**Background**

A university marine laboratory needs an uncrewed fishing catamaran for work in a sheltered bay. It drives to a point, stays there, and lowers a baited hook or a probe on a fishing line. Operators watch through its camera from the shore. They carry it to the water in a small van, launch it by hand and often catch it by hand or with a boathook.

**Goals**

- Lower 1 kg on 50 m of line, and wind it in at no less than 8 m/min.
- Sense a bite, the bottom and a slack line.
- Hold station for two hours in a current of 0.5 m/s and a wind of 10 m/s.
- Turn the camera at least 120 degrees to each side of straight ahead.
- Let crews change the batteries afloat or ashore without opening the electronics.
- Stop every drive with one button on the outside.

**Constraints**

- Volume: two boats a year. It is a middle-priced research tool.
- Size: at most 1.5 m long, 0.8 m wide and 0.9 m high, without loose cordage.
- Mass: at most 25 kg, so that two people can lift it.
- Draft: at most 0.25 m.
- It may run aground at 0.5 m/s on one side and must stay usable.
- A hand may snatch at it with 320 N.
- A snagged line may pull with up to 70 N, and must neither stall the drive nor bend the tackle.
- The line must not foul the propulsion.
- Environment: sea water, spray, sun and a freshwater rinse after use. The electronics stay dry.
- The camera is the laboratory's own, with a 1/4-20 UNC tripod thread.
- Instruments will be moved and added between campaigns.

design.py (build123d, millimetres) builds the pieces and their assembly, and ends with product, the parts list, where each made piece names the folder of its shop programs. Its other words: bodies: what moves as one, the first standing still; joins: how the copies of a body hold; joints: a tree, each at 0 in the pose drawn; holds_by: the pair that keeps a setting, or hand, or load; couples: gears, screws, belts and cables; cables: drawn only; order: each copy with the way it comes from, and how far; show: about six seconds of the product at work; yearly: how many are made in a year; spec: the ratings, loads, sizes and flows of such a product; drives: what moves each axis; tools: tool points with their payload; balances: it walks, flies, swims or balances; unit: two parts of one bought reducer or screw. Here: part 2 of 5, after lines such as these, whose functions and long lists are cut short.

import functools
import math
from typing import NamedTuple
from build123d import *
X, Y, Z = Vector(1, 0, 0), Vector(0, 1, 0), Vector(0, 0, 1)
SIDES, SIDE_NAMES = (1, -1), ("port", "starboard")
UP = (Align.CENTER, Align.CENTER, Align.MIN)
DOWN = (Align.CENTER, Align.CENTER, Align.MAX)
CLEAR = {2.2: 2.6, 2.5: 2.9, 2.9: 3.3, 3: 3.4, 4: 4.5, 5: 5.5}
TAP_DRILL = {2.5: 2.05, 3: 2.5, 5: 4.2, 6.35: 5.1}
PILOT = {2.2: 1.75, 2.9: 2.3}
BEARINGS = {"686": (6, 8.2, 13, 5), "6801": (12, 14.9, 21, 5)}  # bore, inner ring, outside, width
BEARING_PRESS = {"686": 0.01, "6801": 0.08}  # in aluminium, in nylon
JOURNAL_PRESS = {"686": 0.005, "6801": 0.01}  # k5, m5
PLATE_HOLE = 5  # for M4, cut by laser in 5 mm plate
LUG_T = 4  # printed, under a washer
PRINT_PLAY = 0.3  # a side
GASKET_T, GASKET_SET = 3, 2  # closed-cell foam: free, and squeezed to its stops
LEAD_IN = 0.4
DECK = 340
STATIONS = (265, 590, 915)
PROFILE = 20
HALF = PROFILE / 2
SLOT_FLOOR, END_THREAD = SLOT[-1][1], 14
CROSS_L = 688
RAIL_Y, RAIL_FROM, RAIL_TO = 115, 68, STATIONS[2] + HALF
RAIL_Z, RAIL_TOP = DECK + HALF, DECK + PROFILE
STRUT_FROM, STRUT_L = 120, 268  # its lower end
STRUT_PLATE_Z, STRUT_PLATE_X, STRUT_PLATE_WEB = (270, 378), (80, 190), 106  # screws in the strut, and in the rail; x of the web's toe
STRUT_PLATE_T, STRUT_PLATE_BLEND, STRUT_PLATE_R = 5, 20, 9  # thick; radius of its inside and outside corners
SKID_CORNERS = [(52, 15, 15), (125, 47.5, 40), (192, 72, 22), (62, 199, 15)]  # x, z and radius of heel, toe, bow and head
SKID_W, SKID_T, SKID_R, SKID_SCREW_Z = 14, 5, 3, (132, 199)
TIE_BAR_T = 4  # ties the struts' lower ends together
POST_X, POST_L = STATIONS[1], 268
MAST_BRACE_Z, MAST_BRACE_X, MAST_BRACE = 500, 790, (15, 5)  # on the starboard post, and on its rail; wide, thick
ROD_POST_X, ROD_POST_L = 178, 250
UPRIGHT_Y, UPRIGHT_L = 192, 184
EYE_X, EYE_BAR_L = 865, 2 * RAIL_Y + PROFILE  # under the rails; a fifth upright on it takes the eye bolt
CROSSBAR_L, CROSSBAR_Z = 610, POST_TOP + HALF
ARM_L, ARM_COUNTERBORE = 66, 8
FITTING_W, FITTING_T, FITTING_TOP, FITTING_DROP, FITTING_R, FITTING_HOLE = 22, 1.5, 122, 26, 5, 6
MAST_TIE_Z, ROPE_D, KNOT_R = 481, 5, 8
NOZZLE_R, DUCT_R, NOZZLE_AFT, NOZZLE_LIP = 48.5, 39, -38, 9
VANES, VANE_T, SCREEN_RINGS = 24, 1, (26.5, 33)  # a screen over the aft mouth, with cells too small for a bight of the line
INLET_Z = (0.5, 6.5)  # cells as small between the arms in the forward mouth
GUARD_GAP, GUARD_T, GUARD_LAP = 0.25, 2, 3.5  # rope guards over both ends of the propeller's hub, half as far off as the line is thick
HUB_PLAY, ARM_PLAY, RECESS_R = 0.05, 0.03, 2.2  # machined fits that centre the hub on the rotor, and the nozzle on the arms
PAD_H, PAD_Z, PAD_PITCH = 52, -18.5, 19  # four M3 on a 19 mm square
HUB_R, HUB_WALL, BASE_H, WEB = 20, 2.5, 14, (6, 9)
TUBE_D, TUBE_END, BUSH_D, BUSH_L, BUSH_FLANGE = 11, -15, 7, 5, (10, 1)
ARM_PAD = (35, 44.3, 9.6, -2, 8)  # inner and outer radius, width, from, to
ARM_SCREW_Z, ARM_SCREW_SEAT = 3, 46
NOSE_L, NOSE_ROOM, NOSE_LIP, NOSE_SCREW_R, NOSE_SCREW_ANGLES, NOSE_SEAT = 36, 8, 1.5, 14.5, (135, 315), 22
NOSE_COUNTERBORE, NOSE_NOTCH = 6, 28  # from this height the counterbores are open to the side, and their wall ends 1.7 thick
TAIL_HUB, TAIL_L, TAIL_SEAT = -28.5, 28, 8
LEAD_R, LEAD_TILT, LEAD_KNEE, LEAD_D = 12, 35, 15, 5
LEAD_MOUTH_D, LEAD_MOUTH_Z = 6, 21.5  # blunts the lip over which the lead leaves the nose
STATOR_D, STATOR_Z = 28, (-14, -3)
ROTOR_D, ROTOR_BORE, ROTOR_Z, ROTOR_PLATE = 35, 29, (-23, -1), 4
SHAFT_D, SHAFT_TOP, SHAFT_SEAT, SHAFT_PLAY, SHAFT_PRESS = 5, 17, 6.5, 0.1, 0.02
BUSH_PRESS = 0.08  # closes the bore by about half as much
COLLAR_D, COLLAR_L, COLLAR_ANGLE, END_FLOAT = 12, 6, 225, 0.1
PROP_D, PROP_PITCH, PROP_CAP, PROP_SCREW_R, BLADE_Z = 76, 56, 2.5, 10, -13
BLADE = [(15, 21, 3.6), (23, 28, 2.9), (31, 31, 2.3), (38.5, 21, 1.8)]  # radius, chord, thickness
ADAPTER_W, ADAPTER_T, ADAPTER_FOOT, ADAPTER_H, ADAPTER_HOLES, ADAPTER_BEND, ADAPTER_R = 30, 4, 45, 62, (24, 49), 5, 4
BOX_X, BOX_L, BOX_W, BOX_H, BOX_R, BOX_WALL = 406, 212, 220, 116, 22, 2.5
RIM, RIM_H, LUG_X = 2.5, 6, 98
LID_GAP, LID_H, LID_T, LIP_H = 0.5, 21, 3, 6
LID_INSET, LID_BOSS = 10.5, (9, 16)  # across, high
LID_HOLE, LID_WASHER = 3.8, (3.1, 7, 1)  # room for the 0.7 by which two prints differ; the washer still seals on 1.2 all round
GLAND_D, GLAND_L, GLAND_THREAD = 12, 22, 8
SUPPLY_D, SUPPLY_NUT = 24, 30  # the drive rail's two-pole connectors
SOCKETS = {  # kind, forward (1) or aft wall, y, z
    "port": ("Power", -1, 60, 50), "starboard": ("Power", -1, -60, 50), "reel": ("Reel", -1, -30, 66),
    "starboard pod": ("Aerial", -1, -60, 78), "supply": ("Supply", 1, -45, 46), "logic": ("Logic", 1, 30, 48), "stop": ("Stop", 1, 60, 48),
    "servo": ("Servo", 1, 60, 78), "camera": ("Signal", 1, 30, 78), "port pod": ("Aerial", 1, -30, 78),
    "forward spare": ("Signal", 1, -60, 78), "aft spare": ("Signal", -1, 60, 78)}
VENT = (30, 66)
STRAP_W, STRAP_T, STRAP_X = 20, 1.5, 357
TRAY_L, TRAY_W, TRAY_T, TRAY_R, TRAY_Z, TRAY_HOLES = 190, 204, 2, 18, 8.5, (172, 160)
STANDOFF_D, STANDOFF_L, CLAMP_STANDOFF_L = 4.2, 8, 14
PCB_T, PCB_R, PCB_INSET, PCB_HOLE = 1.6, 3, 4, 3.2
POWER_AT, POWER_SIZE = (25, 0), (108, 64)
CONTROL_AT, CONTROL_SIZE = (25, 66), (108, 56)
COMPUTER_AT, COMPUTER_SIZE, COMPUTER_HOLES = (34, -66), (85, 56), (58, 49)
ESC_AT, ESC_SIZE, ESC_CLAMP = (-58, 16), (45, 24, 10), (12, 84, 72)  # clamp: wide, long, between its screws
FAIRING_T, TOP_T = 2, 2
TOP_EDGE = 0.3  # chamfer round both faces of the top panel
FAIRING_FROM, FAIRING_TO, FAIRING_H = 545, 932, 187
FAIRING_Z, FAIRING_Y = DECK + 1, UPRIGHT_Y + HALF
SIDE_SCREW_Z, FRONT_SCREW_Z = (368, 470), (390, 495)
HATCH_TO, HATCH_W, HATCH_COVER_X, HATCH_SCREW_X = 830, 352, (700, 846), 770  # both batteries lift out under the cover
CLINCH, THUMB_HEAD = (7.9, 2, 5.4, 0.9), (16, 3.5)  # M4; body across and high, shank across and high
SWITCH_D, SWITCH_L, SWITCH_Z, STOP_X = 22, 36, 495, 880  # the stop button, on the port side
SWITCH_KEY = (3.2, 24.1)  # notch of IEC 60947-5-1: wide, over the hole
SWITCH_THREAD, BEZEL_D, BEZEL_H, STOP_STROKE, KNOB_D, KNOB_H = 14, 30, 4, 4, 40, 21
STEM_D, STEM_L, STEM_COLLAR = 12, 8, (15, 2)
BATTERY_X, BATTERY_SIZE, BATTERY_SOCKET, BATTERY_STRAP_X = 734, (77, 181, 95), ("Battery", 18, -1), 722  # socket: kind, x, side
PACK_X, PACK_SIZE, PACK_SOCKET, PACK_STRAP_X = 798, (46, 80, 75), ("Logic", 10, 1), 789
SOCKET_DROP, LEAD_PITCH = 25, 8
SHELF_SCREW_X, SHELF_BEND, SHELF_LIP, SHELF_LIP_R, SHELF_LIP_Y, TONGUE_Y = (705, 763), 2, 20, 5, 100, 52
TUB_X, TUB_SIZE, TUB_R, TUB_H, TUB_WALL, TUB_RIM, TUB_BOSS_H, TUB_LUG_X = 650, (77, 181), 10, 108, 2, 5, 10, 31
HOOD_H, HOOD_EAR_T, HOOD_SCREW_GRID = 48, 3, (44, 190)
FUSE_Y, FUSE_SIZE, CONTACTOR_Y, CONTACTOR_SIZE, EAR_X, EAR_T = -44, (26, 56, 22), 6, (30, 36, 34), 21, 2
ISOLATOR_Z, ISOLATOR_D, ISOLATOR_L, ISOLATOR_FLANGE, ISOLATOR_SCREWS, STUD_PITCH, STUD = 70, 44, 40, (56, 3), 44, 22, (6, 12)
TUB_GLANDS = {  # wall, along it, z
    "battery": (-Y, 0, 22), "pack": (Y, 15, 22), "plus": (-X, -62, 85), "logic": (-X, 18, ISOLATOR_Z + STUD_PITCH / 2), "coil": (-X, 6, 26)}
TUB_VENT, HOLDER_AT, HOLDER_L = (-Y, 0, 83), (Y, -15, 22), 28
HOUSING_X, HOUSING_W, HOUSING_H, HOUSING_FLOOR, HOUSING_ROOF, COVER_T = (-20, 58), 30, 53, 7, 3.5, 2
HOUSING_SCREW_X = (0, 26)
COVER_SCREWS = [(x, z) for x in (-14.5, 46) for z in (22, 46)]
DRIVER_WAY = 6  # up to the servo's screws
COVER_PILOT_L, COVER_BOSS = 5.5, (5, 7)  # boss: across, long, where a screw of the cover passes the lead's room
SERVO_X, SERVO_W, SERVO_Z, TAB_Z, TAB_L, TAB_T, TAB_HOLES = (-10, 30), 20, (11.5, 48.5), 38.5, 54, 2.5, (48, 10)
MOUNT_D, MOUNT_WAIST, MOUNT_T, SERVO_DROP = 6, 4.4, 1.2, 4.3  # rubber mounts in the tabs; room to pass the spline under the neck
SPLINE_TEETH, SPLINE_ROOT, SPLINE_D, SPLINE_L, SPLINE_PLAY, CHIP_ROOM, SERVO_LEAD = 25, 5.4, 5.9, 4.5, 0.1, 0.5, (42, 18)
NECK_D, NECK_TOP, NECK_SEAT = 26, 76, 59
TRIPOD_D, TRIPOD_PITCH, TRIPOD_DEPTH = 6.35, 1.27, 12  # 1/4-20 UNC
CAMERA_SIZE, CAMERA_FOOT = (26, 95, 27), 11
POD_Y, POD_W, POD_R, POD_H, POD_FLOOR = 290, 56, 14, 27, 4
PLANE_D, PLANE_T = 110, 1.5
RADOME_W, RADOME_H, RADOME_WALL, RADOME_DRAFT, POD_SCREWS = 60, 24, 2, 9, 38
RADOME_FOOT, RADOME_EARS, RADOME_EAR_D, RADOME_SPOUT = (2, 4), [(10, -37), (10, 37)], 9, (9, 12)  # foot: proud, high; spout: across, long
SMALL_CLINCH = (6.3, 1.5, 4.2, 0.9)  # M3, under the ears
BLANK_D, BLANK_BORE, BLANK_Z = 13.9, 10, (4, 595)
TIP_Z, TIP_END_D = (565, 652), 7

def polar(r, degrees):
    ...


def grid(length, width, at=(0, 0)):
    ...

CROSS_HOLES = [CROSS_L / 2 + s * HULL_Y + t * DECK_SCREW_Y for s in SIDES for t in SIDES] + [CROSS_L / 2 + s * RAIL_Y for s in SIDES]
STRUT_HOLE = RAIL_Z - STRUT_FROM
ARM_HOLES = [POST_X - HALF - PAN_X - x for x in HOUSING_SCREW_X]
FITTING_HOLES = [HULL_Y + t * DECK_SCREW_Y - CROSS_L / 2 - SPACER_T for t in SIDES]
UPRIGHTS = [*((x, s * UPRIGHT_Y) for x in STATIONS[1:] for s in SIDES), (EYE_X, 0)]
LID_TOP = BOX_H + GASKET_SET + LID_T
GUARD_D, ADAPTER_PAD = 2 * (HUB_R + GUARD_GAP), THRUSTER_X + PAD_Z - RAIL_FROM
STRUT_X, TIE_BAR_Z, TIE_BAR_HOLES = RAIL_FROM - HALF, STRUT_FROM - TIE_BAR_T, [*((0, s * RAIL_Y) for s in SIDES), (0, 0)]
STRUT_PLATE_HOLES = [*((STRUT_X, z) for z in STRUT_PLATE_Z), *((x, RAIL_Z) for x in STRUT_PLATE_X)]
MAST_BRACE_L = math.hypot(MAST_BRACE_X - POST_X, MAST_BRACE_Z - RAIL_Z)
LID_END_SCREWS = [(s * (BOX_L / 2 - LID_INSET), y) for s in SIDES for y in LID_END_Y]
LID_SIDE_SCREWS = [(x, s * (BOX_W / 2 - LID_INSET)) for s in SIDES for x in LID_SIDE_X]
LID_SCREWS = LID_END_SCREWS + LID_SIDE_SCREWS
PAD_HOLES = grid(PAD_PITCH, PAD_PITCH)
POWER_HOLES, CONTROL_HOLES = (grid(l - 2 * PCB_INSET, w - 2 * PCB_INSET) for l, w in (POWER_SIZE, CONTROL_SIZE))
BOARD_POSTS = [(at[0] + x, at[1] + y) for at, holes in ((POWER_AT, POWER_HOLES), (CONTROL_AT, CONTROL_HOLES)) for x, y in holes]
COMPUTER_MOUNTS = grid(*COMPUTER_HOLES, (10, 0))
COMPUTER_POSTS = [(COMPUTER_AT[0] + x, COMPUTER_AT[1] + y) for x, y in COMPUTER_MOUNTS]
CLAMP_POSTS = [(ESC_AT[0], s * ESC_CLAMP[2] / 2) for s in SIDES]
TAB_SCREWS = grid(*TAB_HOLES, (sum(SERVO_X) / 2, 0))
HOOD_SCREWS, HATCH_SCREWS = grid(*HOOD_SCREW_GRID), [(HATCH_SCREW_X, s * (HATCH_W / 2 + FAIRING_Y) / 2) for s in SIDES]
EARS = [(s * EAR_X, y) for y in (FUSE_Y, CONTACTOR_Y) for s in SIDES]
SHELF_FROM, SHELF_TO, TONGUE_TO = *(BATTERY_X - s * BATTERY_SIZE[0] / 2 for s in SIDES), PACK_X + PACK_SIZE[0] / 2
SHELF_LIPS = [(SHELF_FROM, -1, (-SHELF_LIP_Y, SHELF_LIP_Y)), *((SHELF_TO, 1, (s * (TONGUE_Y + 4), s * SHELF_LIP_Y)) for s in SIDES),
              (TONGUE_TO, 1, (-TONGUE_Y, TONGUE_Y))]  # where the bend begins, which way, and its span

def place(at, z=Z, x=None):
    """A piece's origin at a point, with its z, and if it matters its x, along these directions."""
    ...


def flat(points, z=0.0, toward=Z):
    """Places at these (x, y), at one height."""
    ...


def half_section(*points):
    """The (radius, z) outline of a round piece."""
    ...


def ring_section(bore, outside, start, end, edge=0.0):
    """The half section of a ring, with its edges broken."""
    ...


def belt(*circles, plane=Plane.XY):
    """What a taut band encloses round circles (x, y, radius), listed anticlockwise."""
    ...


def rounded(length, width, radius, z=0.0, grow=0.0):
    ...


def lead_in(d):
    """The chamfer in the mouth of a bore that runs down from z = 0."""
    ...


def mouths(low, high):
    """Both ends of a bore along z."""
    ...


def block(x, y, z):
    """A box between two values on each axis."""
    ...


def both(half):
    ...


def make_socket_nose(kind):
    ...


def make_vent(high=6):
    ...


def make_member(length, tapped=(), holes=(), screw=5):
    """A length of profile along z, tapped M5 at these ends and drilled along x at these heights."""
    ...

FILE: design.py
MEMBER_SIZES = {
    "cross_member": dict(length=CROSS_L, tapped=(0, CROSS_L), holes=CROSS_HOLES),
    "rail": dict(length=RAIL_TO - RAIL_FROM, tapped=(0,), holes=(POST_X - RAIL_FROM,)),
    "strut": dict(length=STRUT_L, tapped=(0,), holes=(STRUT_HOLE,)), "post": dict(length=POST_L, tapped=(0,)),
    "rod_post": dict(length=ROD_POST_L), "eye_bar": dict(length=EYE_BAR_L, holes=(EYE_BAR_L / 2,)),
    "upright": dict(length=UPRIGHT_L, tapped=(0, UPRIGHT_L)), "crossbar": dict(length=CROSSBAR_L, tapped=(0, CROSSBAR_L)),
    "camera_arm": dict(length=ARM_L, holes=ARM_HOLES, screw=4)}


def make_cross_member():
    return make_member(**MEMBER_SIZES["cross_member"])


def make_rail():
    return make_member(**MEMBER_SIZES["rail"])


def make_strut():
    return make_member(**MEMBER_SIZES["strut"])


def make_post():
    return make_member(**MEMBER_SIZES["post"])


def make_rod_post():
    return make_member(**MEMBER_SIZES["rod_post"])


def make_eye_bar():
    return make_member(**MEMBER_SIZES["eye_bar"])


def make_upright():
    return make_member(**MEMBER_SIZES["upright"])


def make_crossbar():
    return make_member(**MEMBER_SIZES["crossbar"])


def make_camera_arm():
    """Counterbored from below, so that the screws' heads bear on the solid core."""
    with BuildPart() as arm:
        add(make_member(**MEMBER_SIZES["camera_arm"]))
        with Locations(*[place((-SLOT_FLOOR, 0, z), -X) for z in ARM_HOLES]):
            Cylinder(ARM_COUNTERBORE / 2, HALF, align=UP, mode=Mode.SUBTRACT)
    return arm.part


def make_strut_plate():
    """Lies flat, with x as in the boat and y up. It leads the strut's moment into the rail when a skid runs aground."""
    aft, fore = STRUT_X - HALF, STRUT_PLATE_X[1] + HALF
    low, high = STRUT_PLATE_Z[0] - HALF, STRUT_PLATE_Z[1] + HALF
    inside = [(RAIL_FROM, DECK), (STRUT_PLATE_WEB, RAIL_TOP)]
    outside = [(RAIL_FROM, high), (aft, high), (aft, low), (RAIL_FROM, low), (fore, DECK), (fore, RAIL_TOP)]
    with BuildPart() as plate:
        with BuildSketch() as outline:
            Polygon(*outside[:4], inside[0], *outside[4:], inside[1], align=None)
            for points, radius in ((inside, STRUT_PLATE_BLEND), (outside, STRUT_PLATE_R)):
                fillet([outline.vertices().sort_by_distance(point)[0] for point in points], radius)
        extrude(amount=STRUT_PLATE_T)
        with Locations(*STRUT_PLATE_HOLES):
            Hole(PLATE_HOLE / 2)
    return plate.part


def make_skid():
    """Lies flat, with x as in the boat and y up; its head is screwed to the strut's outer side."""
    low, high = SKID_SCREW_Z
    with BuildSketch() as opening:
        add(belt(*[(x, z, r - SKID_W) for x, z, r in SKID_CORNERS]))
        with Locations((STRUT_X, (low + high) / 2)):
            SlotCenterToCenter(high - low, PROFILE - 1, rotation=90, mode=Mode.SUBTRACT)
        offset(amount=-SKID_R)
        offset(amount=SKID_R)
    with BuildPart() as skid:
        extrude(belt(*SKID_CORNERS), SKID_T)
        extrude(opening.sketch, SKID_T, mode=Mode.SUBTRACT)
        with Locations(*[(STRUT_X, z) for z in SKID_SCREW_Z]):
            Hole(PLATE_HOLE / 2)
    return skid.part


def make_tie_bar():
    """Under both struts, whose centres lie on the y axis; the anode hangs at its middle."""
    return make_plate(PROFILE, 2 * RAIL_Y + PROFILE, SKID_R, TIE_BAR_T, (CLEAR[5], TIE_BAR_HOLES))


def make_mast_brace():
    """Along x from its upper hole. It props the post against the pull of the grab line."""
    width, thickness = MAST_BRACE
    with BuildPart() as brace:
        with BuildSketch():
            with Locations((MAST_BRACE_L / 2, 0)):
                SlotCenterToCenter(MAST_BRACE_L, width)
            with Locations((0, 0), (MAST_BRACE_L, 0)):
                Circle(PLATE_HOLE / 2, mode=Mode.SUBTRACT)
        extrude(amount=thickness)
    return brace.part


def make_deck_fitting():
    """Lies on a cross member and turns down over its end; the inside of the bend is the y axis."""
    t = FITTING_T
    with BuildPart() as fitting:
        with BuildSketch(Plane.XZ) as side:
            Polygon((-FITTING_TOP, 0), (0, 0), (0, -FITTING_DROP), (t, -FITTING_DROP), (t, t), (-FITTING_TOP, t), align=None)
            fillet([v for v in side.vertices() if abs(v.X) + abs(v.Y) < 1e-6], t)
            fillet([v for v in side.vertices() if abs(v.X - t) + abs(v.Y - t) < 1e-6], 2 * t)
        extrude(amount=FITTING_W / 2, both=True)
        with BuildSketch(Plane.YZ):
            SlotOverall(2 * FITTING_DROP, FITTING_W, rotation=90)
        extrude(amount=FITTING_TOP, both=True, mode=Mode.INTERSECT)
        fillet(fitting.edges().filter_by(Axis.Z).group_by(Axis.X)[0], FITTING_R)
        with Locations(*[(x, 0, 0) for x in FITTING_HOLES], place((0, 0, -HALF), X)):
            Cylinder(FITTING_HOLE / 2, 4 * t, mode=Mode.SUBTRACT)
    return fitting.part


# ---------------------------------------------------------------- thrusters

def make_adapter():
    """The foot lies on the nozzle's pad, the back (x = 0) on the strut."""
    t = ADAPTER_T
    with BuildPart() as adapter:
        with BuildSketch(Plane.XZ) as side:
            Polygon((0, 0), (ADAPTER_FOOT, 0), (ADAPTER_FOOT, t), (t, t), (t, ADAPTER_H), (0, ADAPTER_H), align=None)
            fillet([v for v in side.vertices() if abs(v.X - t) + abs(v.Y - t) < 1e-6], ADAPTER_BEND)
            fillet([v for v in side.vertices() if abs(v.X) + abs(v.Y) < 1e-6], ADAPTER_BEND + t)
        extrude(amount=ADAPTER_W / 2, both=True)
        fillet(adapter.edges().filter_by(Axis.Z).group_by(Axis.X)[-1] + adapter.edges().filter_by(Axis.X).group_by(Axis.Z)[-1], ADAPTER_R)
        with Locations(*[(ADAPTER_PAD + x, y, 0) for x, y in PAD_HOLES]):
            Cylinder(CLEAR[3] / 2, 4 * t, mode=Mode.SUBTRACT)
        with Locations(*[place((0, 0, z), X) for z in ADAPTER_HOLES]):
            Cylinder(CLEAR[4] / 2, 4 * t, mode=Mode.SUBTRACT)
    return adapter.part


def radial(angle, r, z):
    """A place on a radius, with its z pointing outward."""
    return place((*polar(r, angle), z), (*polar(1, angle), 0), Z)


def rope_guard(root, lip):
    """The half section of a skirt that grows from the end of a fixed hub, and reaches over the turning one."""
    inner, back = GUARD_D / 2, math.copysign(1, root - lip)
    return half_section((HUB_R - 1, root), (inner, root), (inner, lip), (inner + GUARD_T, lip), (inner + GUARD_T, root + back),
                        (HUB_R - 1, root + 6 * back))


def arm_recesses():
    """Their outer walls centre the nozzle on the ends of the four arms."""
    inner, outer, width, low, _ = ARM_PAD
    with BuildSketch(Plane.XY.offset(low)) as recesses:
        with PolarLocations((inner + outer) / 2, 4):
            RectangleRounded(outer - inner + 2 * ARM_PLAY, width + 2 * PRINT_PLAY, RECESS_R)
    return recesses.sketch


def make_nozzle():
    low = ARM_PAD[3]
    with BuildPart() as nozzle:
        with BuildSketch(Plane.XY.offset(PAD_Z)):
            with Locations(((DUCT_R + PAD_H) / 2 + 0.5, 0)):
                Rectangle(PAD_H - DUCT_R - 1, PAD_PITCH + 10)
        extrude(amount=PAD_PITCH / 2 + 5, both=True)
        fillet(nozzle.edges().filter_by(Axis.X), 4.5)
        with BuildSketch(Plane.XZ):
            with BuildLine():
                Polyline((DUCT_R, low), (DUCT_R, NOZZLE_AFT), (DUCT_R + 3, NOZZLE_AFT))
                Bezier((DUCT_R + 3, NOZZLE_AFT), (NOZZLE_R - 2, -28), (NOZZLE_R, -18), (NOZZLE_R, -6))
                Line((NOZZLE_R, -6), (NOZZLE_R, NOZZLE_LIP - 3))
                RadiusArc((NOZZLE_R, NOZZLE_LIP - 3), (NOZZLE_R - 3, NOZZLE_LIP), -3)
                Bezier((NOZZLE_R - 3, NOZZLE_LIP), (DUCT_R + 2, NOZZLE_LIP), (DUCT_R, 4), (DUCT_R, low))
            make_face()
        revolve()
        # The screen carries the hub of the tail cone.
        revolve(ring_section(0, 2 * HUB_R, NOZZLE_AFT, TAIL_HUB))
        revolve(rope_guard(TAIL_HUB, ROTOR_Z[0] - PROP_CAP + GUARD_LAP))
        with BuildSketch(Plane.XY.offset(NOZZLE_AFT + 0.5)):
            with PolarLocations((HUB_R + DUCT_R) / 2, VANES, 180 / VANES):
                Rectangle(DUCT_R - HUB_R + 2, VANE_T)
        extrude(amount=TAIL_HUB - NOZZLE_AFT - 1)
        for r in SCREEN_RINGS:
            revolve(ring_section(2 * r - VANE_T, 2 * r + VANE_T, NOZZLE_AFT + 0.5, TAIL_HUB - 0.5))
        with Locations((0, 0, NOZZLE_AFT)):
            Cylinder(HUB_R - HUB_WALL, NOSE_LIP + 0.3, align=UP, mode=Mode.SUBTRACT)
        Hole(PILOT[2.9] / 2)
        extrude(arm_recesses(), NOZZLE_LIP - low, mode=Mode.SUBTRACT)
        with Locations(*[radial(a, ARM_SCREW_SEAT, ARM_SCREW_Z) for a in range(0, 360, 90)]):
            Cylinder(CLEAR[2.9] / 2, 6, mode=Mode.SUBTRACT)
            Cylinder(3, 6, align=UP, mode=Mode.SUBTRACT)
        with Locations(*[place((PAD_H, y, PAD_Z + z), X) for y, z in PAD_HOLES]):
            Cylinder(2, 7, align=DOWN, mode=Mode.SUBTRACT)
    return nozzle.part


def make_stator_base():
    inner, outer, width, low, high = ARM_PAD
    bosses = [polar(NOSE_SCREW_R, a) for a in NOSE_SCREW_ANGLES]
    with BuildPart() as arm:
        for r, start, end, thick in ((HUB_R - 1.5, 0.3, BASE_H - 0.3, 5), (inner + 0.5, low + 0.5, high - 0.5, 4)):
            with BuildSketch(Plane.YZ.offset(r)):
                with Locations((0, (start + end) / 2)):
                    Ellipse(thick / 2, (end - start) / 2)
        loft()
        with BuildSketch(Plane.XY.offset(low)) as pad:
            with Locations(((inner + outer) / 2, 0)):
                Rectangle(outer - inner, width)
            fillet(pad.vertices().group_by(Axis.X)[-1], RECESS_R)
        extrude(amount=high - low)
        chamfer(arm.faces().sort_by(Axis.X)[-1].edges().sort_by(Axis.Z)[0], LEAD_IN)
        with Locations(radial(0, outer, ARM_SCREW_Z)):
            Cylinder(PILOT[2.9] / 2, outer - inner - 0.8, align=DOWN, mode=Mode.SUBTRACT)
    with BuildPart() as base:
        revolve(ring_section(2 * (HUB_R - HUB_WALL), 2 * HUB_R, 0, BASE_H))
        revolve(rope_guard(0, ROTOR_Z[1] - GUARD_LAP))
        revolve(ring_section(0, 2 * HUB_R - 1, *WEB))
        revolve(ring_section(0, TUBE_D + 2, STATOR_Z[1], WEB[0]))
        revolve(ring_section(0, TUBE_D, TUBE_END, WEB[0], LEAD_IN))
        with PolarLocations(0, 4):
            add(arm.part)
        # Between the arms, a screen as fine as the outlet's keeps fingers off the blades.
        root, tip = HUB_R - 1, DUCT_R - PRINT_PLAY
        with BuildSketch(Plane.XY.offset(INLET_Z[0])):
            for angle in (360 * k / VANES for k in range(VANES) if 4 * k % VANES):
                with Locations(polar((root + tip) / 2, angle)):
                    Rectangle(tip - root, VANE_T, rotation=angle)
        extrude(amount=INLET_Z[1] - INLET_Z[0])
        for r in SCREEN_RINGS:
            revolve(ring_section(2 * r - VANE_T, 2 * r + VANE_T, *INLET_Z))
        with BuildSketch(Plane.XY.offset(1)):
            with Locations(*bosses):
                Circle(3.5)
        extrude(amount=BASE_H - NOSE_LIP - 1.2)
        Hole(BUSH_D / 2)
        with Locations(*mouths(TUBE_END, WEB[1])):
            add(lead_in(BUSH_D), mode=Mode.SUBTRACT)
        with Locations(*bosses):
            Hole(PILOT[2.9] / 2)
        with Locations((LEAD_R, 0)):
            Hole(LEAD_D / 2 + 0.7)
        # Lets water in to the bushes, and a key to the collar's screw.
        with Locations(radial(COLLAR_ANGLE, HUB_R, BASE_H - 1)):
            Cylinder(2.5, 8, mode=Mode.SUBTRACT)
    return base.part


def make_nose_cone():
    bosses, room = [polar(NOSE_SCREW_R, a) for a in NOSE_SCREW_ANGLES], HUB_R - HUB_WALL
    spigot = room - PRINT_PLAY
    with BuildPart() as nose:
        with BuildSketch(Plane.XZ):
            with BuildLine():
                Polyline((0, BASE_H + NOSE_L), (0, BASE_H + NOSE_ROOM), (room - 1.5, BASE_H + NOSE_ROOM), (room - 1.5, BASE_H - NOSE_LIP),
                         (spigot - LEAD_IN, BASE_H - NOSE_LIP), (spigot, BASE_H - NOSE_LIP + LEAD_IN), (spigot, BASE_H),
                         (HUB_R, BASE_H), (HUB_R, BASE_H + NOSE_ROOM))
                Bezier((HUB_R, BASE_H + NOSE_ROOM), (HUB_R, BASE_H + 0.6 * NOSE_L), (0.4 * HUB_R, BASE_H + NOSE_L), (0, BASE_H + NOSE_L))
            make_face()
        revolve()
        with BuildSketch(Plane.XY.offset(BASE_H - NOSE_LIP - 0.2)):
            with Locations(*bosses):
                Circle(3.5)
            Circle(spigot - 0.1 - LEAD_IN, mode=Mode.INTERSECT)
        extrude(amount=NOSE_ROOM + NOSE_LIP + 1)
        with Locations(*[(x, y, NOSE_SEAT) for x, y in bosses]):
            Hole(CLEAR[2.9] / 2)
            Cylinder(NOSE_COUNTERBORE / 2, NOSE_L, align=UP, mode=Mode.SUBTRACT)
        with Locations(*[Rot(0, 0, a) for a in NOSE_SCREW_ANGLES]):
            add(block((NOSE_SCREW_R, HUB_R), both(NOSE_COUNTERBORE / 2), (NOSE_NOTCH, BASE_H + NOSE_L)), mode=Mode.SUBTRACT)
        with Locations(Pos(LEAD_R, 0, LEAD_KNEE) * Rot(0, LEAD_TILT, 0)):
            Cylinder(LEAD_D / 2 + 0.9, NOSE_L, align=UP, mode=Mode.SUBTRACT)
        with Locations(radial(0, HUB_R, LEAD_MOUTH_Z)):
            Cylinder(LEAD_MOUTH_D / 2, LEAD_MOUTH_D, mode=Mode.SUBTRACT)
    return nose.part


def make_tail_cone():
    with BuildPart() as tail:
        with BuildSketch(Plane.XZ):
            with BuildLine():
                spigot = HUB_R - HUB_WALL - PRINT_PLAY
                Polyline((0, NOZZLE_AFT - TAIL_L), (0, NOZZLE_AFT + NOSE_LIP), (spigot - LEAD_IN, NOZZLE_AFT + NOSE_LIP),
                         (spigot, NOZZLE_AFT + NOSE_LIP - LEAD_IN), (spigot, NOZZLE_AFT), (HUB_R, NOZZLE_AFT))
                Bezier((HUB_R, NOZZLE_AFT), (HUB_R - 1, NOZZLE_AFT - 0.4 * TAIL_L), (0.4 * HUB_R, NOZZLE_AFT - 0.85 * TAIL_L),
                       (0, NOZZLE_AFT - TAIL_L))
            make_face()
        revolve()
        Hole(CLEAR[2.9] / 2)
        with Locations((0, 0, NOZZLE_AFT - TAIL_SEAT)):
            Cylinder(3, TAIL_L, align=DOWN, mode=Mode.SUBTRACT)
    return tail.part

@functools.cache
def make_right_propeller():
    with BuildPart() as blade:
        for r, chord, thick in BLADE:
            with BuildSketch(Plane.YZ.offset(r)):
                with Locations((0, BLADE_Z)):
                    Ellipse(chord / 2, thick / 2, rotation=math.degrees(math.atan(PROP_PITCH / (2 * math.pi * r))))
        loft()
        Cylinder(PROP_D / 2, PROP_D, mode=Mode.INTERSECT)
    with BuildPart() as propeller:
        revolve(ring_section(0, 2 * HUB_R, ROTOR_Z[0] - PROP_CAP, ROTOR_Z[1], LEAD_IN))
        with PolarLocations(0, 3):
            add(blade.part)
        (low, high), bore = ROTOR_Z, (ROTOR_D + HUB_PLAY) / 2
        revolve(half_section((0, low), (bore, low), (bore, high - LEAD_IN), (bore + LEAD_IN, high), (0, high)), mode=Mode.SUBTRACT)
        with PolarLocations(PROP_SCREW_R, 2):
            Hole(CLEAR[3] / 2)
    return propeller.part


def make_left_propeller():
    with BuildPart() as propeller:
        add(mirror(make_right_propeller(), Plane.XZ, mode=Mode.PRIVATE))
    return propeller.part


def make_stator():
    with BuildPart() as stator:
        with BuildSketch(Plane.XY.offset(STATOR_Z[0])):
            Circle(TUBE_D / 2 + 3)
            with PolarLocations(STATOR_D / 2 - 3.5, 12):
                RectangleRounded(7, 3.6, 1)
            Circle(TUBE_D / 2 + 0.05, mode=Mode.SUBTRACT)
        extrude(amount=STATOR_Z[1] - STATOR_Z[0])
    return stator.part


def make_rotor():
    low, high = ROTOR_Z
    with BuildPart() as rotor:
        revolve(ring_section(ROTOR_BORE + 3, ROTOR_D, low, high))
        revolve(ring_section(0, ROTOR_D, low, low + ROTOR_PLATE))
        revolve(ring_section(0, BUSH_FLANGE[0], low, TUBE_END - BUSH_FLANGE[1] - END_FLOAT))
        with BuildSketch(Plane.XY.offset(STATOR_Z[0] - 1)):
            with PolarLocations(ROTOR_BORE / 2 + 1, 14):
                Rectangle(2, 5)
        extrude(amount=STATOR_Z[1] - STATOR_Z[0] + 2)
        Hole(SHAFT_D / 2)
        with PolarLocations(PROP_SCREW_R, 2):
            Hole(1.5)
    return rotor.part


def make_propeller_shaft():
    low, seat, run = ROTOR_Z[0], (SHAFT_D + SHAFT_PRESS) / 2, (SHAFT_D - SHAFT_PLAY) / 2
    with BuildPart() as shaft:
        revolve(half_section((0, low), (seat - LEAD_IN, low), (seat, low + LEAD_IN), (seat, low + SHAFT_SEAT), (run, low + SHAFT_SEAT),
                             (run, SHAFT_TOP - LEAD_IN), (run - LEAD_IN, SHAFT_TOP), (0, SHAFT_TOP)))
    return shaft.part


def make_bush():
    """The flange stands on z = 0; rotor and collar keep each bush in its seat."""
    r, (flange, high) = (BUSH_D + BUSH_PRESS) / 2, BUSH_FLANGE
    with BuildPart() as bush:
        revolve(half_section((SHAFT_D / 2, -BUSH_L), (r - 0.3, -BUSH_L), (r, 0.3 - BUSH_L), (r, 0), (flange / 2, 0), (flange / 2, high),
                             (SHAFT_D / 2, high)))
        with Locations((0, 0, high)):
            add(lead_in(SHAFT_D), mode=Mode.SUBTRACT)
    return bush.part


def make_collar():
    with BuildPart() as collar:
        revolve(ring_section(SHAFT_D, COLLAR_D, 0, COLLAR_L, 0.3))
        with Locations(radial(0, 0, COLLAR_L / 2)):
            Cylinder(1.5, COLLAR_D, align=UP, mode=Mode.SUBTRACT)
    return collar.part


# ---------------------------------------------------------------- electronics box

def wall_place(end, y, z):
    """On the outside of the forward (1) or aft (-1) wall."""
    return place((end * BOX_L / 2, y, z), X * end, Y)


SOCKET_PLACES = {name: wall_place(*at) for name, (_, *at) in SOCKETS.items()}
WALL_HOLES = {GLAND_D: [*(at for name, at in SOCKET_PLACES.items() if name != "supply"), wall_place(-1, *VENT)],
              SUPPLY_D: [SOCKET_PLACES["supply"]]}


def make_box():
    size, (boss, high), top = (BOX_L, BOX_W, BOX_R), LID_BOSS, LID_TOP - LID_T
    with BuildPart() as box:
        extrude(rounded(*size), BOX_H)
        fillet(box.edges().group_by(Axis.Z)[0], 3)
        loft([rounded(*size, BOX_H - RIM_H - RIM), rounded(*size, BOX_H - RIM_H, RIM), rounded(*size, BOX_H, RIM)], ruled=True)
        with BuildSketch():
            with Locations(*grid(2 * LUG_X - 12, 2 * RAIL_Y - 18)):
                RectangleRounded(28, 36, 7)
        extrude(amount=LUG_T)
        extrude(rounded(*size, BOX_WALL, -BOX_WALL), BOX_H, mode=Mode.SUBTRACT)
        # The lid is screwed down onto bosses along all four walls, which squeezes the gasket; their webs pass under its lip.
        web = top - high, top - LIP_H - LID_GAP
        for x, y in LID_END_SCREWS:
            add(block((x, math.copysign(BOX_L / 2 - 1, x)), (y - boss / 2, y + boss / 2), web))
        for x, y in LID_SIDE_SCREWS:
            add(block((x - boss / 2, x + boss / 2), (y, math.copysign(BOX_W / 2 - 1, y)), web))
        for x, y in LID_SCREWS:
            with Locations((x, y, top)):
                Cylinder(boss / 2, high, align=DOWN)
                Cylinder(2, 6.5, align=DOWN, mode=Mode.SUBTRACT)
        with Locations(*grid(*TRAY_HOLES)):
            Cylinder(5, TRAY_Z, align=UP)
        with Locations(*[(x, y, TRAY_Z) for x, y in grid(*TRAY_HOLES)]):
            Cylinder(2, 6.5, align=DOWN, mode=Mode.SUBTRACT)
        with Locations(*grid(2 * LUG_X, 2 * RAIL_Y)):
            Cylinder(CLEAR[4] / 2, 2 * LUG_T, mode=Mode.SUBTRACT)
        for d, places in WALL_HOLES.items():
            with Locations(*places):
                Cylinder(d / 2 + PRINT_PLAY, 3 * BOX_WALL, mode=Mode.SUBTRACT)
    return box.part


def make_lid():
    """Its top is z = 0; a lip inside keeps the gasket in its groove."""
    size = BOX_L, BOX_W, BOX_R
    with BuildPart() as lid:
        extrude(rounded(*size, 0, RIM + LID_GAP + BOX_WALL), -LID_H)
        fillet(lid.edges().group_by(Axis.Z)[-1], 5)
        extrude(rounded(*size, -LID_T, RIM + LID_GAP), -LID_H, mode=Mode.SUBTRACT)
        extrude(rounded(*size, -LID_T, -BOX_WALL - LID_GAP), -LIP_H)
        extrude(rounded(*size, -LID_T, -BOX_WALL - LID_GAP - 2), -LIP_H, mode=Mode.SUBTRACT)
        with Locations(*LID_SCREWS):
            Hole(LID_HOLE / 2)
    return lid.part


def make_lid_gasket():
    with BuildPart() as gasket:
        extrude(rounded(BOX_L, BOX_W, BOX_R, 0, RIM), GASKET_T)
        extrude(rounded(BOX_L, BOX_W, BOX_R, 0, -BOX_WALL), GASKET_T, mode=Mode.SUBTRACT)
    return gasket.part


def make_plate(length, width, radius, thickness, *holes):
    """A flat piece about its middle; holes: (diameter, places)."""
    with BuildPart() as plate:
        with BuildSketch():
            RectangleRounded(length, width, radius)
            for d, places in holes:
                with Locations(*places):
                    Circle(d / 2, mode=Mode.SUBTRACT)
        extrude(amount=thickness)
    return plate.part


def make_tray():
    """Notched to pass the lid's bosses."""
    return make_plate(TRAY_L, TRAY_W, TRAY_R, TRAY_T, (CLEAR[3], grid(*TRAY_HOLES)), (LID_BOSS[0] + 3, LID_SCREWS),
                      (STANDOFF_D, BOARD_POSTS + COMPUTER_POSTS + CLAMP_POSTS))


def make_controller_clamp():
    return make_plate(*ESC_CLAMP[:2], 3, TRAY_T, (CLEAR[3], [(0, y) for _, y in CLAMP_POSTS]))


def make_power_board():
    return make_plate(*POWER_SIZE, PCB_R, PCB_T, (PCB_HOLE, POWER_HOLES))


def make_control_board():
    return make_plate(*CONTROL_SIZE, PCB_R, PCB_T, (PCB_HOLE, CONTROL_HOLES))


def make_computer():
    """Its sockets look aft."""
    length, width = COMPUTER_SIZE
    with BuildPart() as computer:
        add(make_plate(length, width, PCB_R, PCB_T, (2.75, COMPUTER_MOUNTS)))
        for y in (-18, 0, 18):
            add(block((-length / 2 - 2, -length / 2 + 16), (y - 7.5, y + 7.5), (PCB_T, 16)))
        add(block((-15, 35), (-27, -22), (PCB_T, 10)))
        add(block((2, 24), (-12, 10), (PCB_T, 5)))
        with GridLocations(4, 0, 6, 1):
            add(block((12.3, 13.7), (-12, 10), (5, 12)))
    return computer.part


def make_module(length, width, high):
    """A cased electronic unit."""
    with BuildPart() as module:
        Box(length, width, high, align=UP)
        fillet(module.edges().filter_by(Axis.Z), 2)
        chamfer(module.edges().group_by(Axis.Z)[-1], 0.6)
    return module.part


# ---------------------------------------------------------------- fairing and batteries

FAIRING_MID = ((FAIRING_FROM + FAIRING_TO) / 2, FAIRING_Z + FAIRING_H / 2)


def side_panel_holes(places):
    return [(x - FAIRING_MID[0], z - FAIRING_MID[1]) for x, z in places]


def make_starboard_panel(*more):
    screws = side_panel_holes((x, z) for x in STATIONS[1:] for z in SIDE_SCREW_Z)
    return make_plate(FAIRING_TO - FAIRING_FROM, FAIRING_H, 3, FAIRING_T, (CLEAR[4], screws), *more)


def make_port_panel():
    """The stop button stands near the top and the forward upright, which back the sheet; a notch keys it."""
    button, hole = side_panel_holes([(STOP_X, SWITCH_Z)]), SWITCH_D + 0.4
    with BuildPart() as panel:
        add(make_starboard_panel((hole, button)))
        with Locations(*button):
            add(block(both(SWITCH_KEY[0] / 2), (0, SWITCH_KEY[1] - hole / 2), (0, FAIRING_T)), mode=Mode.SUBTRACT)
    return panel.part


def make_front_panel():
    return make_plate(2 * FAIRING_Y - 0.6, FAIRING_H, 1, FAIRING_T,
                      (CLEAR[4], [(s * UPRIGHT_Y, z - FAIRING_MID[1]) for s in SIDES for z in FRONT_SCREW_Z]))


def make_top_panel():
    """It is cut back over the switch box and both batteries, and steadies the eye's upright; x as in the boat."""
    start, end = STATIONS[1] - HALF, RAIL_TO - 0.3
    with BuildPart() as top:
        with BuildSketch():
            with Locations(((start + end) / 2, 0)):
                RectangleRounded(end - start, 2 * FAIRING_Y - 0.6, 2)
            with Locations((start, 0)):
                RectangleRounded(2 * (HATCH_TO - start), HATCH_W, 30, mode=Mode.SUBTRACT)
            for d, places in ((CLEAR[5], UPRIGHTS), (CLINCH[2], HATCH_SCREWS)):
                with Locations(*places):
                    Circle(d / 2, mode=Mode.SUBTRACT)
        extrude(amount=TOP_T)
        chamfer([edge for face in top.faces().filter_by(Axis.Z) for edge in face.outer_wire().edges()], TOP_EDGE)
    return top.part


def make_hatch_cover():
    start, end = HATCH_COVER_X
    return make_plate(end - start, 2 * FAIRING_Y - 4, 6, FAIRING_T, (CLEAR[4], [(x - (start + end) / 2, y) for x, y in HATCH_SCREWS]))


def make_clinch_nut(d, body, high, shank, deep):
    with BuildPart() as nut:
        revolve(half_section((d / 2, -deep), (shank / 2, -deep), (shank / 2, 0), (body / 2, 0), (body / 2, high), (d / 2, high)))
    return nut.part


def make_thumb_screw():
    with BuildPart() as screw:
        Cylinder(2, 8, align=DOWN)
        revolve(ring_section(0, THUMB_HEAD[0], 0, THUMB_HEAD[1], LEAD_IN))
    return screw.part


def make_eye_bolt():
    with BuildPart() as eye:
        Cylinder(2.5, 12, align=DOWN)
        Cylinder(6, 3, align=UP)
        with Locations(place((0, 0, 11), X)):
            Torus(7.5, 2)
    return eye.part


def make_knot():
    """Three turns of the grab line round its own two parts."""
    with BuildPart() as knot:
        with BuildSketch(Plane.XZ):
            with Locations(*[(KNOT_R, z) for z in (-4.5, 0, 4.5)]):
                Circle(ROPE_D / 2)
        revolve()
    return knot.part


def stem_room():
    """The fixed part of a switch holds its knob by a collar on the stem."""
    with BuildPart() as room:
        revolve(ring_section(0, STEM_D + 0.2, -STEM_L, BEZEL_H))
        revolve(ring_section(0, STEM_COLLAR[0] + 0.2, -STEM_L - STOP_STROKE, STEM_COLLAR[1] + 0.1 - STEM_L))
    return room.part


def make_stop_button():
    """The fixed part, for a 22 mm panel hole."""
    with BuildPart() as switch:
        Cylinder(SWITCH_D / 2, SWITCH_THREAD, align=DOWN)
        Cylinder(SWITCH_D / 2 - 1, SWITCH_L, align=DOWN)
        Cylinder(BEZEL_D / 2, BEZEL_H, align=UP)
        add(block((0, SWITCH_KEY[1] - SWITCH_D / 2 - 2 * PRINT_PLAY), both(SWITCH_KEY[0] / 2 - PRINT_PLAY), (0.5 - FAIRING_T, 0)))
        add(stem_room(), mode=Mode.SUBTRACT)
    return switch.part


def make_main_switch():
    """The fixed part of a battery isolator: a flange with its seal, and two M6 studs for each pole."""
    side, thick = ISOLATOR_FLANGE
    with BuildPart() as switch:
        add(make_plate(side, side, 6, thick, (CLEAR[2.9], grid(ISOLATOR_SCREWS, ISOLATOR_SCREWS))))
        revolve(ring_section(0, ISOLATOR_D, -ISOLATOR_L, BEZEL_H, 1))
        with Locations(*[(x, y, -ISOLATOR_L) for x, y in grid(STUD_PITCH, STUD_PITCH)]):
            Cylinder(STUD[0] / 2, STUD[1], align=DOWN)
        add(stem_room(), mode=Mode.SUBTRACT)
    return switch.part


def make_switch_knob():
    with BuildPart() as knob:
        revolve(ring_section(0, STEM_D, -STEM_L, BEZEL_H + 1))
        revolve(ring_section(0, STEM_COLLAR[0], -STEM_L, STEM_COLLAR[1] - STEM_L))
        revolve(ring_section(0, KNOB_D, BEZEL_H + 0.3, BEZEL_H + 5, 1))
        with BuildSketch(Plane.XY.offset(BEZEL_H + 4)):
            SlotOverall(KNOB_D - 3, 9)
        extrude(amount=KNOB_H - BEZEL_H - 4)
    return knob.part


def make_stop_knob():
    r, under = KNOB_D / 2, BEZEL_H + STOP_STROKE
    with BuildPart() as knob:
        revolve(half_section((0, -STEM_L), (STEM_D / 2, -STEM_L), (STEM_D / 2, under), (r / 2, under), (r, under + 4), (r, KNOB_H),
                             (0, KNOB_H)))
        revolve(ring_section(0, STEM_COLLAR[0], -STEM_L, STEM_COLLAR[1] - STEM_L))
        fillet(knob.edges().group_by(Axis.Z)[-1].filter_by(GeomType.CIRCLE), 6)
    return knob.part


def shelf_outline():
    """The part that stays flat; x as in the boat. Each battery's strap passes through two slots."""
    with BuildSketch() as outline:
        with Locations((BATTERY_X, 0)):
            RectangleRounded(SHELF_TO - SHELF_FROM, 2 * RAIL_Y + PROFILE, 6)
        with Locations(((BATTERY_X + TONGUE_TO) / 2, 0)):
            Rectangle(TONGUE_TO - BATTERY_X, 2 * TONGUE_Y)
        with Locations(*[(x, s * RAIL_Y) for x in SHELF_SCREW_X for s in SIDES]):
            Circle(CLEAR[4] / 2, mode=Mode.SUBTRACT)
        with Locations(*[(x, s * (size[1] / 2 + 2.5)) for x, size in ((BATTERY_STRAP_X, BATTERY_SIZE), (PACK_STRAP_X, PACK_SIZE))
                         for s in SIDES]):
            SlotOverall(STRAP_W + 6, 5, mode=Mode.SUBTRACT)
    return outline.sketch


def make_battery_shelf():
    """Lips stop the batteries fore and aft."""
    r, t = SHELF_BEND, TRAY_T
    with BuildPart() as shelf:
        extrude(shelf_outline(), t)
        for x, sense, span in SHELF_LIPS:
            with BuildSketch(Plane((x, sum(span) / 2, 0), x_dir=X * sense, z_dir=-Y * sense)):
                with BuildLine():
                    RadiusArc((0, 0), (r + t, r + t), -r - t)
                    Polyline((r + t, r + t), (r + t, SHELF_LIP), (r, SHELF_LIP), (r, r + t))
                    RadiusArc((r, r + t), (0, t), r)
                    Line((0, t), (0, 0))
                make_face()
            extrude(amount=abs(span[1] - span[0]) / 2, both=True)
        fillet(shelf.edges().filter_by(Axis.X).group_by(Axis.Z)[-1], SHELF_LIP_R)
    return shelf.part


def battery_socket(size, socket):
    _, x, side = socket
    return place((x, side * size[1] / 2, size[2] - SOCKET_DROP), Y * side, X)


def make_battery(size, socket):
    """A sealed pack, with its socket in one end."""
    with BuildPart() as battery:
        Box(*size, align=UP)
        fillet(battery.edges().filter_by(Axis.Z), 5)
        with Locations(battery_socket(size, socket)):
            add(make_socket_nose(socket[0]))
    return battery.part


def tub_wall(wall, along, z):
    """On the outside of the wall that looks this way."""
    return place((wall.X * TUB_SIZE[0] / 2 or along, wall.Y * TUB_SIZE[1] / 2 or along, z), wall, Z)


ISOLATOR = tub_wall(Y, 0, ISOLATOR_Z)
TUB_HOLES = [tub_wall(*at) for at in (*TUB_GLANDS.values(), TUB_VENT, HOLDER_AT)]


def hood_ears(z):
    with BuildSketch(Plane.XY.offset(z)) as ears:
        with Locations(*[(x, y - math.copysign(1.5, y)) for x, y in HOOD_SCREWS]):
            RectangleRounded(10, 12, 3)
    return ears.sketch


def make_switch_box():
    """Stands on the rails by two lugs. Its screw holes are blind, or lie outside the gasket."""
    size = *TUB_SIZE, TUB_R
    with BuildPart() as tub:
        extrude(rounded(*size), TUB_H)
        extrude(rounded(TUB_SIZE[0], 2 * RAIL_Y + PROFILE, 6), LUG_T)
        extrude(hood_ears(TUB_H), -8)
        extrude(rounded(*size, TUB_WALL, -TUB_WALL), TUB_H - TUB_WALL - 3, mode=Mode.SUBTRACT)
        extrude(rounded(*size, TUB_WALL, -TUB_RIM), TUB_H, mode=Mode.SUBTRACT)
        with Locations(*grid(2 * TUB_LUG_X, 2 * RAIL_Y)):
            Cylinder(CLEAR[4] / 2, 2 * LUG_T, mode=Mode.SUBTRACT)
        with Locations(*flat(EARS, TUB_BOSS_H), *(ISOLATOR * at for at in flat(grid(ISOLATOR_SCREWS, ISOLATOR_SCREWS)))):
            Cylinder(4, TUB_BOSS_H, align=DOWN)
            Cylinder(PILOT[2.9] / 2, TUB_BOSS_H - 1.5, align=DOWN, mode=Mode.SUBTRACT)
        # The hood lands on these pads when its gasket is squeezed.
        with Locations(*flat(HOOD_SCREWS, TUB_H + GASKET_SET)):
            Cylinder(3, GASKET_SET, align=DOWN)
            Cylinder(PILOT[2.9] / 2, 12, align=DOWN, mode=Mode.SUBTRACT)
        for d, places in ((GLAND_D, TUB_HOLES), (ISOLATOR_D, [ISOLATOR])):
            with Locations(*places):
                Cylinder(d / 2 + PRINT_PLAY, 3 * TUB_WALL, mode=Mode.SUBTRACT)
    return tub.part


def make_switch_hood():
    """Its gasket lies under z = 0, round a lip that enters the box."""
    size, lip = (*TUB_SIZE, TUB_R), TUB_RIM + PRINT_PLAY
    with BuildPart() as room:
        extrude(rounded(*size, HOOD_EAR_T, -TUB_WALL), HOOD_H - HOOD_EAR_T - TUB_WALL)
        fillet(room.edges().group_by(Axis.Z)[-1], TUB_R - 2 * TUB_WALL)
    with BuildPart() as hood:
        extrude(rounded(*size), HOOD_H)
        fillet(hood.edges().group_by(Axis.Z)[-1], TUB_R - TUB_WALL)
        extrude(hood_ears(0), HOOD_EAR_T)
        extrude(rounded(*size, 0, -lip), -2 * GASKET_SET)
        chamfer(hood.edges().group_by(Axis.Z)[0], LEAD_IN)
        add(room.part, mode=Mode.SUBTRACT)
        extrude(rounded(*size, 0, -lip - TUB_WALL), 2 * GASKET_SET, both=True, mode=Mode.SUBTRACT)
        with Locations(*HOOD_SCREWS):
            Hole(CLEAR[2.9] / 2)
    return hood.part


def make_hood_gasket():
    with BuildPart() as gasket:
        extrude(rounded(*TUB_SIZE, TUB_R), GASKET_T)
        extrude(rounded(*TUB_SIZE, TUB_R, 0, -TUB_RIM), GASKET_T, mode=Mode.SUBTRACT)
    return gasket.part


def make_fuse_holder():
    """For a 5 x 20 fuse, which comes out under the cap."""
    with BuildPart() as holder:
        add(make_vent(high=10))
        Cylinder(GLAND_D / 2 - 1, HOLDER_L, align=DOWN)
    return holder.part


def make_eared_unit(length, width, high):
    """Contactor or fuse holder, with two ears for screws."""
    with BuildPart() as unit:
        add(make_module(length, width, high))
        add(make_plate(2 * EAR_X + 8, 10, 4, EAR_T, (CLEAR[2.9], [(s * EAR_X, 0) for s in SIDES])))
    return unit.part


# ---------------------------------------------------------------- pan head and pods

def make_pan_housing():
    """Open to starboard. The bearing alone sets the axis: the servo is lifted onto the neck, and hangs in rubber under two ledges."""
    half, middle, ledge = HOUSING_W / 2, sum(SERVO_X) / 2, TAB_Z + TAB_T + MOUNT_T
    _, inner, seat, width = BEARINGS["6801"]
    room = (-half, SERVO_W / 2 + 1)
    with BuildPart() as housing:
        add(block(HOUSING_X, (COVER_T - half, half), (0, HOUSING_H)))
        fillet(housing.edges().filter_by(Axis.Y), 2)
        with Locations((0, 0, HOUSING_H)):
            Cylinder(half - COVER_T, width, align=UP)
        add(block((SERVO_X[0] - 0.5, SERVO_X[1] + 0.5), room, (HOUSING_FLOOR, HOUSING_H - HOUSING_ROOF)), mode=Mode.SUBTRACT)
        add(block((middle - TAB_L / 2 - 0.5, middle + TAB_L / 2 + 0.5), room, (TAB_Z - MOUNT_T - SERVO_DROP - 0.5, ledge)),
            mode=Mode.SUBTRACT)
        add(block((0, SERVO_LEAD[0] + 10), room, (HOUSING_FLOOR, SERVO_LEAD[1] + 4)), mode=Mode.SUBTRACT)
        with Locations((0, 0, HOUSING_H)):
            Cylinder((seat - BEARING_PRESS["6801"]) / 2, width, align=UP, mode=Mode.SUBTRACT)
            Cylinder((inner + seat) / 4, HOUSING_ROOF + 1, align=DOWN, mode=Mode.SUBTRACT)
        with Locations((0, 0, HOUSING_H + width)):
            add(lead_in(seat), mode=Mode.SUBTRACT)
        with Locations(*[(x, y, TAB_Z) for x, y in TAB_SCREWS]):
            Cylinder(DRIVER_WAY / 2, TAB_Z, align=DOWN, mode=Mode.SUBTRACT)
            Cylinder(PILOT[2.9] / 2, 13, align=UP, mode=Mode.SUBTRACT)
        # Above the floor, the driver's ways are open to the servo's room.
        with Locations(*[(middle, y) for y in both(TAB_HOLES[1] / 2)]):
            add(block(both(TAB_HOLES[0] / 2), both(DRIVER_WAY / 2), (HOUSING_FLOOR, TAB_Z)), mode=Mode.SUBTRACT)
        with Locations(*[(x, 0, 0) for x in HOUSING_SCREW_X]):
            Cylinder(2.5, HOUSING_FLOOR, align=UP, mode=Mode.SUBTRACT)
        with Locations(*[place((x, COVER_T - half, z), -Y) for x, z in COVER_SCREWS if x > middle]):
            Cylinder(COVER_BOSS[0] / 2, COVER_BOSS[1], align=DOWN)
        with Locations(*[place((x, COVER_T - half, z), -Y) for x, z in COVER_SCREWS]):
            Cylinder(PILOT[2.2] / 2, COVER_PILOT_L, align=DOWN, mode=Mode.SUBTRACT)
        with Locations(place((SERVO_LEAD[0], half, SERVO_LEAD[1]), Y)):
            Cylinder(2.5, 12, mode=Mode.SUBTRACT)
    return housing.part


def make_pan_cover():
    middle = sum(HOUSING_X) / 2, HOUSING_H / 2
    return make_plate(HOUSING_X[1] - HOUSING_X[0], HOUSING_H, 2, COVER_T,
                      (CLEAR[2.2], [(x - middle[0], z - middle[1]) for x, z in COVER_SCREWS]))


def make_servo():
    middle = sum(SERVO_X) / 2
    with BuildPart() as servo:
        add(block(SERVO_X, both(SERVO_W / 2), SERVO_Z))
        add(block((middle - TAB_L / 2, middle + TAB_L / 2), both(SERVO_W / 2 - 1), (TAB_Z, TAB_Z + TAB_T)))
        with Locations(*TAB_SCREWS):
            Hole(MOUNT_WAIST / 2)
        with Locations((0, 0, SERVO_Z[1])):
            Cylinder(SPLINE_D / 2 + 0.05, 6.2, align=DOWN, mode=Mode.SUBTRACT)
    return servo.part


def make_servo_mount():
    """The rubber grommet of a servo's tab, which begins at z = 0."""
    with BuildPart() as mount:
        revolve(ring_section(CLEAR[2.9], MOUNT_WAIST, 0, TAB_T))
        for start in (-MOUNT_T, TAB_T):
            revolve(ring_section(CLEAR[2.9], MOUNT_D, start, start + MOUNT_T))
    return mount.part


def spline_outline(play=0.0):
    """The 25-tooth spline of a standard servo."""
    return [polar(((SPLINE_D, SPLINE_ROOT)[k % 2] + play) / 2, 180 * k / SPLINE_TEETH) for k in range(2 * SPLINE_TEETH)]


def make_servo_output():
    with BuildPart() as output:
        revolve(ring_section(0, SPLINE_D, SERVO_Z[1] - 6, SERVO_Z[1]))
        revolve(ring_section(0, SPLINE_ROOT - 0.2, SERVO_Z[1], SERVO_Z[1] + SPLINE_L))
        with BuildSketch(Plane.XY.offset(SERVO_Z[1])):
            Polygon(*spline_outline(), align=None)
        extrude(amount=SPLINE_L - CHIP_ROOM - 0.1)
        with Locations((0, 0, SERVO_Z[1] + SPLINE_L)):
            Cylinder(1.25, 7, align=DOWN, mode=Mode.SUBTRACT)
    return output.part


def make_neck():
    """Broached for the servo's spline. Its screw also keeps the bearing in the housing; the stud above is 1/4-20 UNC."""
    bore, inner, _, width = BEARINGS["6801"]
    bore += JOURNAL_PRESS["6801"]
    low, floor, shoulder = SERVO_Z[1] + 0.5, SERVO_Z[1] + SPLINE_L, HOUSING_H + width
    socket, hole, core = (SPLINE_ROOT + SPLINE_PLAY) / 2, CLEAR[2.5] / 2, TAP_DRILL[TRIPOD_D] / 2
    with BuildPart() as neck:
        revolve(half_section((socket, low), (bore / 2 - LEAD_IN, low), (bore / 2, low + LEAD_IN), (bore / 2, shoulder),
                             (inner / 2, shoulder), (inner / 2, shoulder + 1),
                             (NECK_D / 2 - 0.5, shoulder + 1), (NECK_D / 2, shoulder + 1.5), (NECK_D / 2, NECK_TOP - 0.5),
                             (NECK_D / 2 - 0.5, NECK_TOP),
                             (TRIPOD_D / 2, NECK_TOP), (TRIPOD_D / 2, NECK_TOP - TRIPOD_DEPTH), (core, NECK_TOP - TRIPOD_DEPTH),
                             (core, NECK_SEAT), (hole, NECK_SEAT), (hole, floor), (socket, floor)))
        with BuildSketch(Plane.XY.offset(low)):
            Polygon(*spline_outline(SPLINE_PLAY), align=None)
        extrude(amount=floor - CHIP_ROOM - low, mode=Mode.SUBTRACT)
        with Locations(place((0, 0, low), -Z)):
            add(lead_in(2 * socket), mode=Mode.SUBTRACT)
    return neck.part


def make_camera():
    """Looks along x; its cable leaves the back."""
    depth, length, high = CAMERA_SIZE
    with BuildPart() as camera:
        with BuildSketch(Plane.XY.offset(CAMERA_FOOT)):
            RectangleRounded(depth, length, 9)
        extrude(amount=high)
        fillet(camera.edges().group_by(Axis.Z)[0] + camera.edges().group_by(Axis.Z)[-1], 3)
        revolve(half_section((0, 0), (NECK_D / 2, 0), (NECK_D / 2, CAMERA_FOOT - 4), (9, CAMERA_FOOT), (0, CAMERA_FOOT)))
        with Locations(place((depth / 2, 0, CAMERA_FOOT + high / 2), X)):
            Cylinder(10, 4)
        with Locations(place((-depth / 2, 0, CAMERA_FOOT + 10), -X)):
            Cone(4, 3, 6, align=UP)
        with Locations(place((depth / 2 + 2, 0, CAMERA_FOOT + high / 2), X)):
            Cone(4, 7.5, 2, align=DOWN, mode=Mode.SUBTRACT)
        Cylinder(TRIPOD_D / 2, 9, align=UP, mode=Mode.SUBTRACT)
    return camera.part


def make_pod_base():
    """Its socket opens toward -y and takes the crossbar's end."""
    end = CROSSBAR_L / 2 - POD_Y
    with BuildPart() as base:
        extrude(rounded(POD_W, POD_W, POD_R), POD_H / 2, both=True)
        add(block(both(HALF + PRINT_PLAY), (-POD_W, end), both(HALF + PRINT_PLAY)), mode=Mode.SUBTRACT)
        chamfer(base.faces().sort_by(Axis.Y)[0].inner_wires()[0].edges(), 2 * LEAD_IN)
        with Locations(place((0, end + POD_FLOOR, 0), Y)):
            Cylinder(CLEAR[5] / 2, 10, mode=Mode.SUBTRACT)
            Cylinder(5.25, POD_W, align=UP, mode=Mode.SUBTRACT)
        with Locations(*[(x, y, POD_H / 2 - POD_FLOOR) for x, y in grid(POD_SCREWS, POD_SCREWS)]):
            Hole(CLEAR[2.9] / 2)
            Cylinder(3.2, POD_H, align=DOWN, mode=Mode.SUBTRACT)
    return base.part


def make_ground_plane():
    with BuildPart() as plane:
        with BuildSketch():
            Circle(PLANE_D / 2)
            for d, places in ((CLEAR[2.9], grid(POD_SCREWS, POD_SCREWS)), (SMALL_CLINCH[2], RADOME_EARS)):
                with Locations(*places):
                    Circle(d / 2, mode=Mode.SUBTRACT)
        extrude(amount=PLANE_T)
    return plane.part

def make_radome():
    """Stands on a foot with two ears; the cable leaves toward -y under a spout."""
    size, lean = (RADOME_W, RADOME_W, POD_R + 4), math.tan(math.radians(RADOME_DRAFT))
    room, (proud, high), (spout, reach) = RADOME_H - RADOME_WALL, RADOME_FOOT, RADOME_SPOUT
    with BuildPart() as radome:
        loft([rounded(*size), rounded(*size, RADOME_H, -RADOME_H * lean)], ruled=True)
        fillet(radome.edges().group_by(Axis.Z)[-1], 4)
        with BuildSketch():
            add(rounded(*size, 0, proud))
            with Locations(*[(x, y - math.copysign(RADOME_EAR_D / 2, y)) for x, y in RADOME_EARS]):
                SlotCenterToCenter(RADOME_EAR_D, RADOME_EAR_D, rotation=90)
        extrude(amount=high)
        with BuildSketch(Plane.XZ):
            SlotCenterToCenter(5, spout, rotation=90)
            split(bisect_by=Plane.XZ, keep=Keep.BOTTOM)
        extrude(amount=RADOME_W / 2 + reach)
        with Locations(*RADOME_EARS):
            Hole(CLEAR[3] / 2)
        loft([rounded(*size, 0, -RADOME_WALL), rounded(*size, room - 2, -RADOME_WALL - (room - 2) * lean),
              rounded(*size, room, -RADOME_WALL - 2 - room * lean)], ruled=True, mode=Mode.SUBTRACT)
        with Locations(*grid(POD_SCREWS, POD_SCREWS)):
            Cylinder(3.4, room + 0.5, align=UP)
            Cylinder(PILOT[2.9] / 2, 9, align=UP, mode=Mode.SUBTRACT)
        with BuildSketch(Plane.XZ):
            SlotCenterToCenter(5, 4, rotation=90)
        extrude(amount=RADOME_W, mode=Mode.SUBTRACT)
    return radome.part


# ---------------------------------------------------------------- rod

def make_tip_section():
    with BuildPart() as tip:
        revolve(half_section((0, TIP_Z[0]), (BLANK_BORE / 2 - 0.03, TIP_Z[0]), (BLANK_BORE / 2 - 0.03, TIP_Z[1] - 12),
                             (TIP_END_D / 2, TIP_Z[1] - 9), (TIP_END_D / 2, TIP_Z[1]), (0, TIP_Z[1])))
    return tip.part


def make_guide(bore, stand_off, ring):
    """A sleeve that ends at z = 0, a leg along x and a ceramic ring."""
    with BuildPart() as guide:
        revolve(ring_section(bore + 0.05, bore + 2, -8, 0))
        add(block((bore / 2 + 0.5, stand_off - ring / 2 + 1.5), both(1.5), (-1, 0.6)))
        with Locations((stand_off, 0, 0.5)):
            Torus(ring / 2 - 1, 1.1)
    return guide.part
